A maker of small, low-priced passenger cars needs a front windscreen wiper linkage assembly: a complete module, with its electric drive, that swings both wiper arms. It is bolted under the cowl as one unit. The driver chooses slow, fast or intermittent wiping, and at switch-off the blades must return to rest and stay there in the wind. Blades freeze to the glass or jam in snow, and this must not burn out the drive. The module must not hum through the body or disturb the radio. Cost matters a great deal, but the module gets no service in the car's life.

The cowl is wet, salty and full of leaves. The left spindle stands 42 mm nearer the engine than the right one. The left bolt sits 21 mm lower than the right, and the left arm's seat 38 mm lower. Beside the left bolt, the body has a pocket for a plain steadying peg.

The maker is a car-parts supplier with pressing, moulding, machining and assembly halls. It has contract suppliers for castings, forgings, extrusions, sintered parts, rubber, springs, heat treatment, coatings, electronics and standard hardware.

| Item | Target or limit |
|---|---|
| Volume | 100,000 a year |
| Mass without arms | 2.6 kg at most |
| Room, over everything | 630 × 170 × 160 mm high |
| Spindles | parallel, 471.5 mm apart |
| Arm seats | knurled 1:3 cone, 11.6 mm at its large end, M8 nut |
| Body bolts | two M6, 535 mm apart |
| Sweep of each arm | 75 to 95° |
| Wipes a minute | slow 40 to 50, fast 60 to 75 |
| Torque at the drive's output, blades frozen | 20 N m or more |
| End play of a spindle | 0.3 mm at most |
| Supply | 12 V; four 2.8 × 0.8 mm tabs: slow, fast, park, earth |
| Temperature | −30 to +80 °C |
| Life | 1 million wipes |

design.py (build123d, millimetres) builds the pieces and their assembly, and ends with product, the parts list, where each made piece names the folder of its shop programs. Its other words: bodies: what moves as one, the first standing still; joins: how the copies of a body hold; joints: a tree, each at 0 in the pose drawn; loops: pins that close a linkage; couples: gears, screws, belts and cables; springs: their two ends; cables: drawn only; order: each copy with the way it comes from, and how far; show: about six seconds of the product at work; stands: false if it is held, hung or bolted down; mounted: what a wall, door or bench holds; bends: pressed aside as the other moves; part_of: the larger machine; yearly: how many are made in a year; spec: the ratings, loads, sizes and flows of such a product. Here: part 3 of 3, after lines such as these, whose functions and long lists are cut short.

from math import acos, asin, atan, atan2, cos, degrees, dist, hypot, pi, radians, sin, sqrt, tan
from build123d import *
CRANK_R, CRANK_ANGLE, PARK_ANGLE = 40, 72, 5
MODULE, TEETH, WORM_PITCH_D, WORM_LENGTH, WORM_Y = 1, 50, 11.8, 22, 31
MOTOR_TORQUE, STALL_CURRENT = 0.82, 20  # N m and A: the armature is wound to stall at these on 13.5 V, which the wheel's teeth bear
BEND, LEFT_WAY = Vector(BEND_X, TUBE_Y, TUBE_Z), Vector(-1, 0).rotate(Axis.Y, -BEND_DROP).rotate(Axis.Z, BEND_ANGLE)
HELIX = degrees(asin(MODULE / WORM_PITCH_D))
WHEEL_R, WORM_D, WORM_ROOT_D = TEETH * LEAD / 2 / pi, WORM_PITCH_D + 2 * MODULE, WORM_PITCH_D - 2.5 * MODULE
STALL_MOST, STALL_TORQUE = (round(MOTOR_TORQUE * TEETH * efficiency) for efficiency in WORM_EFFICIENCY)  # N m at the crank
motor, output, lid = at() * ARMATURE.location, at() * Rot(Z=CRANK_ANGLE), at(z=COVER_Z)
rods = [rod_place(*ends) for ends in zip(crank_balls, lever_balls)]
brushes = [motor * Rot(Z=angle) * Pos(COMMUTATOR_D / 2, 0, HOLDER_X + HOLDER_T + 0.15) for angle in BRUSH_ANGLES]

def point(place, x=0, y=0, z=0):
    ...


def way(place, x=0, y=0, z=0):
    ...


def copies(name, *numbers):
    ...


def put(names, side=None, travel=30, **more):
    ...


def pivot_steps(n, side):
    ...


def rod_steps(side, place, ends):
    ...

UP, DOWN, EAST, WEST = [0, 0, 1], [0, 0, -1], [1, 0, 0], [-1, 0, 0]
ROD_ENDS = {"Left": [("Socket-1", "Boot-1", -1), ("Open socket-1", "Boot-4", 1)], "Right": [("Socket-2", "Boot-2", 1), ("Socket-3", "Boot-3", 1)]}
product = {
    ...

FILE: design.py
    "order": [
        put("Gear housing-1"), put("Output bush-1", DOWN), put("Output bush-2", UP), put("Nose bush-1", EAST, 100),
        {"group": "armature", "steps": [put("Armature shaft-1"), put(["Bearing outer ring-1", "Bearing inner ring-1"], EAST, 110),
                                        put("Commutator-1", EAST, 100), put("Wound core-1", EAST, 90)]},
        put("@armature", EAST, 100), put("Bearing lock-1", UP),
        {"group": "can", "steps": [put("Can-1"), put("Rear bush-1", WEST, 70), put(copies("Magnet", 1, 2), WEST, 60)]},
        put("@can", EAST, 75),
        {"group": "brushes", "steps": [put("Brush holder-1"), put(copies("Contact fork", 1, 2, 3), WEST, 10), put(["Choke-1", "Choke-2", "Breaker-1", "Capacitor-1"], EAST, 20),
                                       *[put(f"{name}-{n}", path=[way(place, -reach), [20, 0, 0]])
                                         for n, place in enumerate(brushes, 1) for name, reach in (("Brush spring", 17), ("Brush", 10))]]},
        put("@brushes", UP, 45),
        {"group": "wheel", "steps": [put("Output shaft-1"), put("Worm wheel-1", UP, 15), put("Park track-1", UP, 10)]},
        put("@wheel", UP, 75, lead=2 * pi * WHEEL_R / tan(radians(HELIX)), at=point(output)),
        put("Output seal-1", DOWN), put("Output washer-1", DOWN), put("Output ring-1", DOWN),
        {"group": "cover", "steps": [put("Cover-1"), put(copies("Connector pin", 1, 2, 3, 4), WEST, 95), put(copies("Park finger", 1, 2), DOWN),
                                     put("Vent membrane-1", DOWN), put("Gasket-1", DOWN)]},
        put("@cover", UP, 40),
        {"group": "frame", "steps": [put("Frame tube-1"), put("Left pivot housing-1", list(LEFT_WAY), 45), put("Right pivot housing-1", EAST, 45),
                                     put(copies("Pivot bush", 1, 3), DOWN), put(copies("Pivot bush", 2, 4), UP),
                                     put(copies("Grommet", 1, 2), UP), put(copies("Sleeve", 1, 2), UP)]},
        put("@frame", DOWN, 60), put("Clamp plate-1", DOWN), put(copies("Long screw", 1, 2) + copies("Short screw", 1, 2), DOWN, 40),
        {"group": "crank", "steps": [put("Crank-1"), put("Crank stud-1", DOWN)]},
        put("@crank", DOWN), put("Crank washer-1", DOWN), put("Crank nut-1", DOWN),
        rod_steps("Left", rods[0], ROD_ENDS["Left"]), put("@Left rod", DOWN, 40), *pivot_steps(1, "Left"), *pivot_steps(2, "Right"),
        rod_steps("Right", rods[1], ROD_ENDS["Right"]), put("@Right rod", DOWN),
        put("Harness plug-1", WEST),
    ],
    "show": [{"move": {"motor": 3 * 360 * TEETH}, "seconds": 4, "steady": True},  # slow
             {"move": {"motor": (PARK_ANGLE - CRANK_ANGLE + 5 * 360) * TEETH}, "seconds": 2, "steady": True}],  # fast, until it parks

    "stands": False, "mounted": copies("Sleeve", 1, 2), "part_of": "car",
    "spec": {
        "volts": 12, "watts": 50, "size": [565, None, None], "grams": 2300,
        "mates": [["Left spindle-1", "M8"], ["Right spindle-1", "M8"]],
        "loads": [{"joint": "crank", "newton_metres": STALL_MOST}],
        "work": [{"drive": "motor", "by": "motor", "out": "crank", "travel": 360 / TEETH, "newtons": 1000 * STALL_TORQUE, "rated": 1000 * MOTOR_TORQUE}],
    },
}
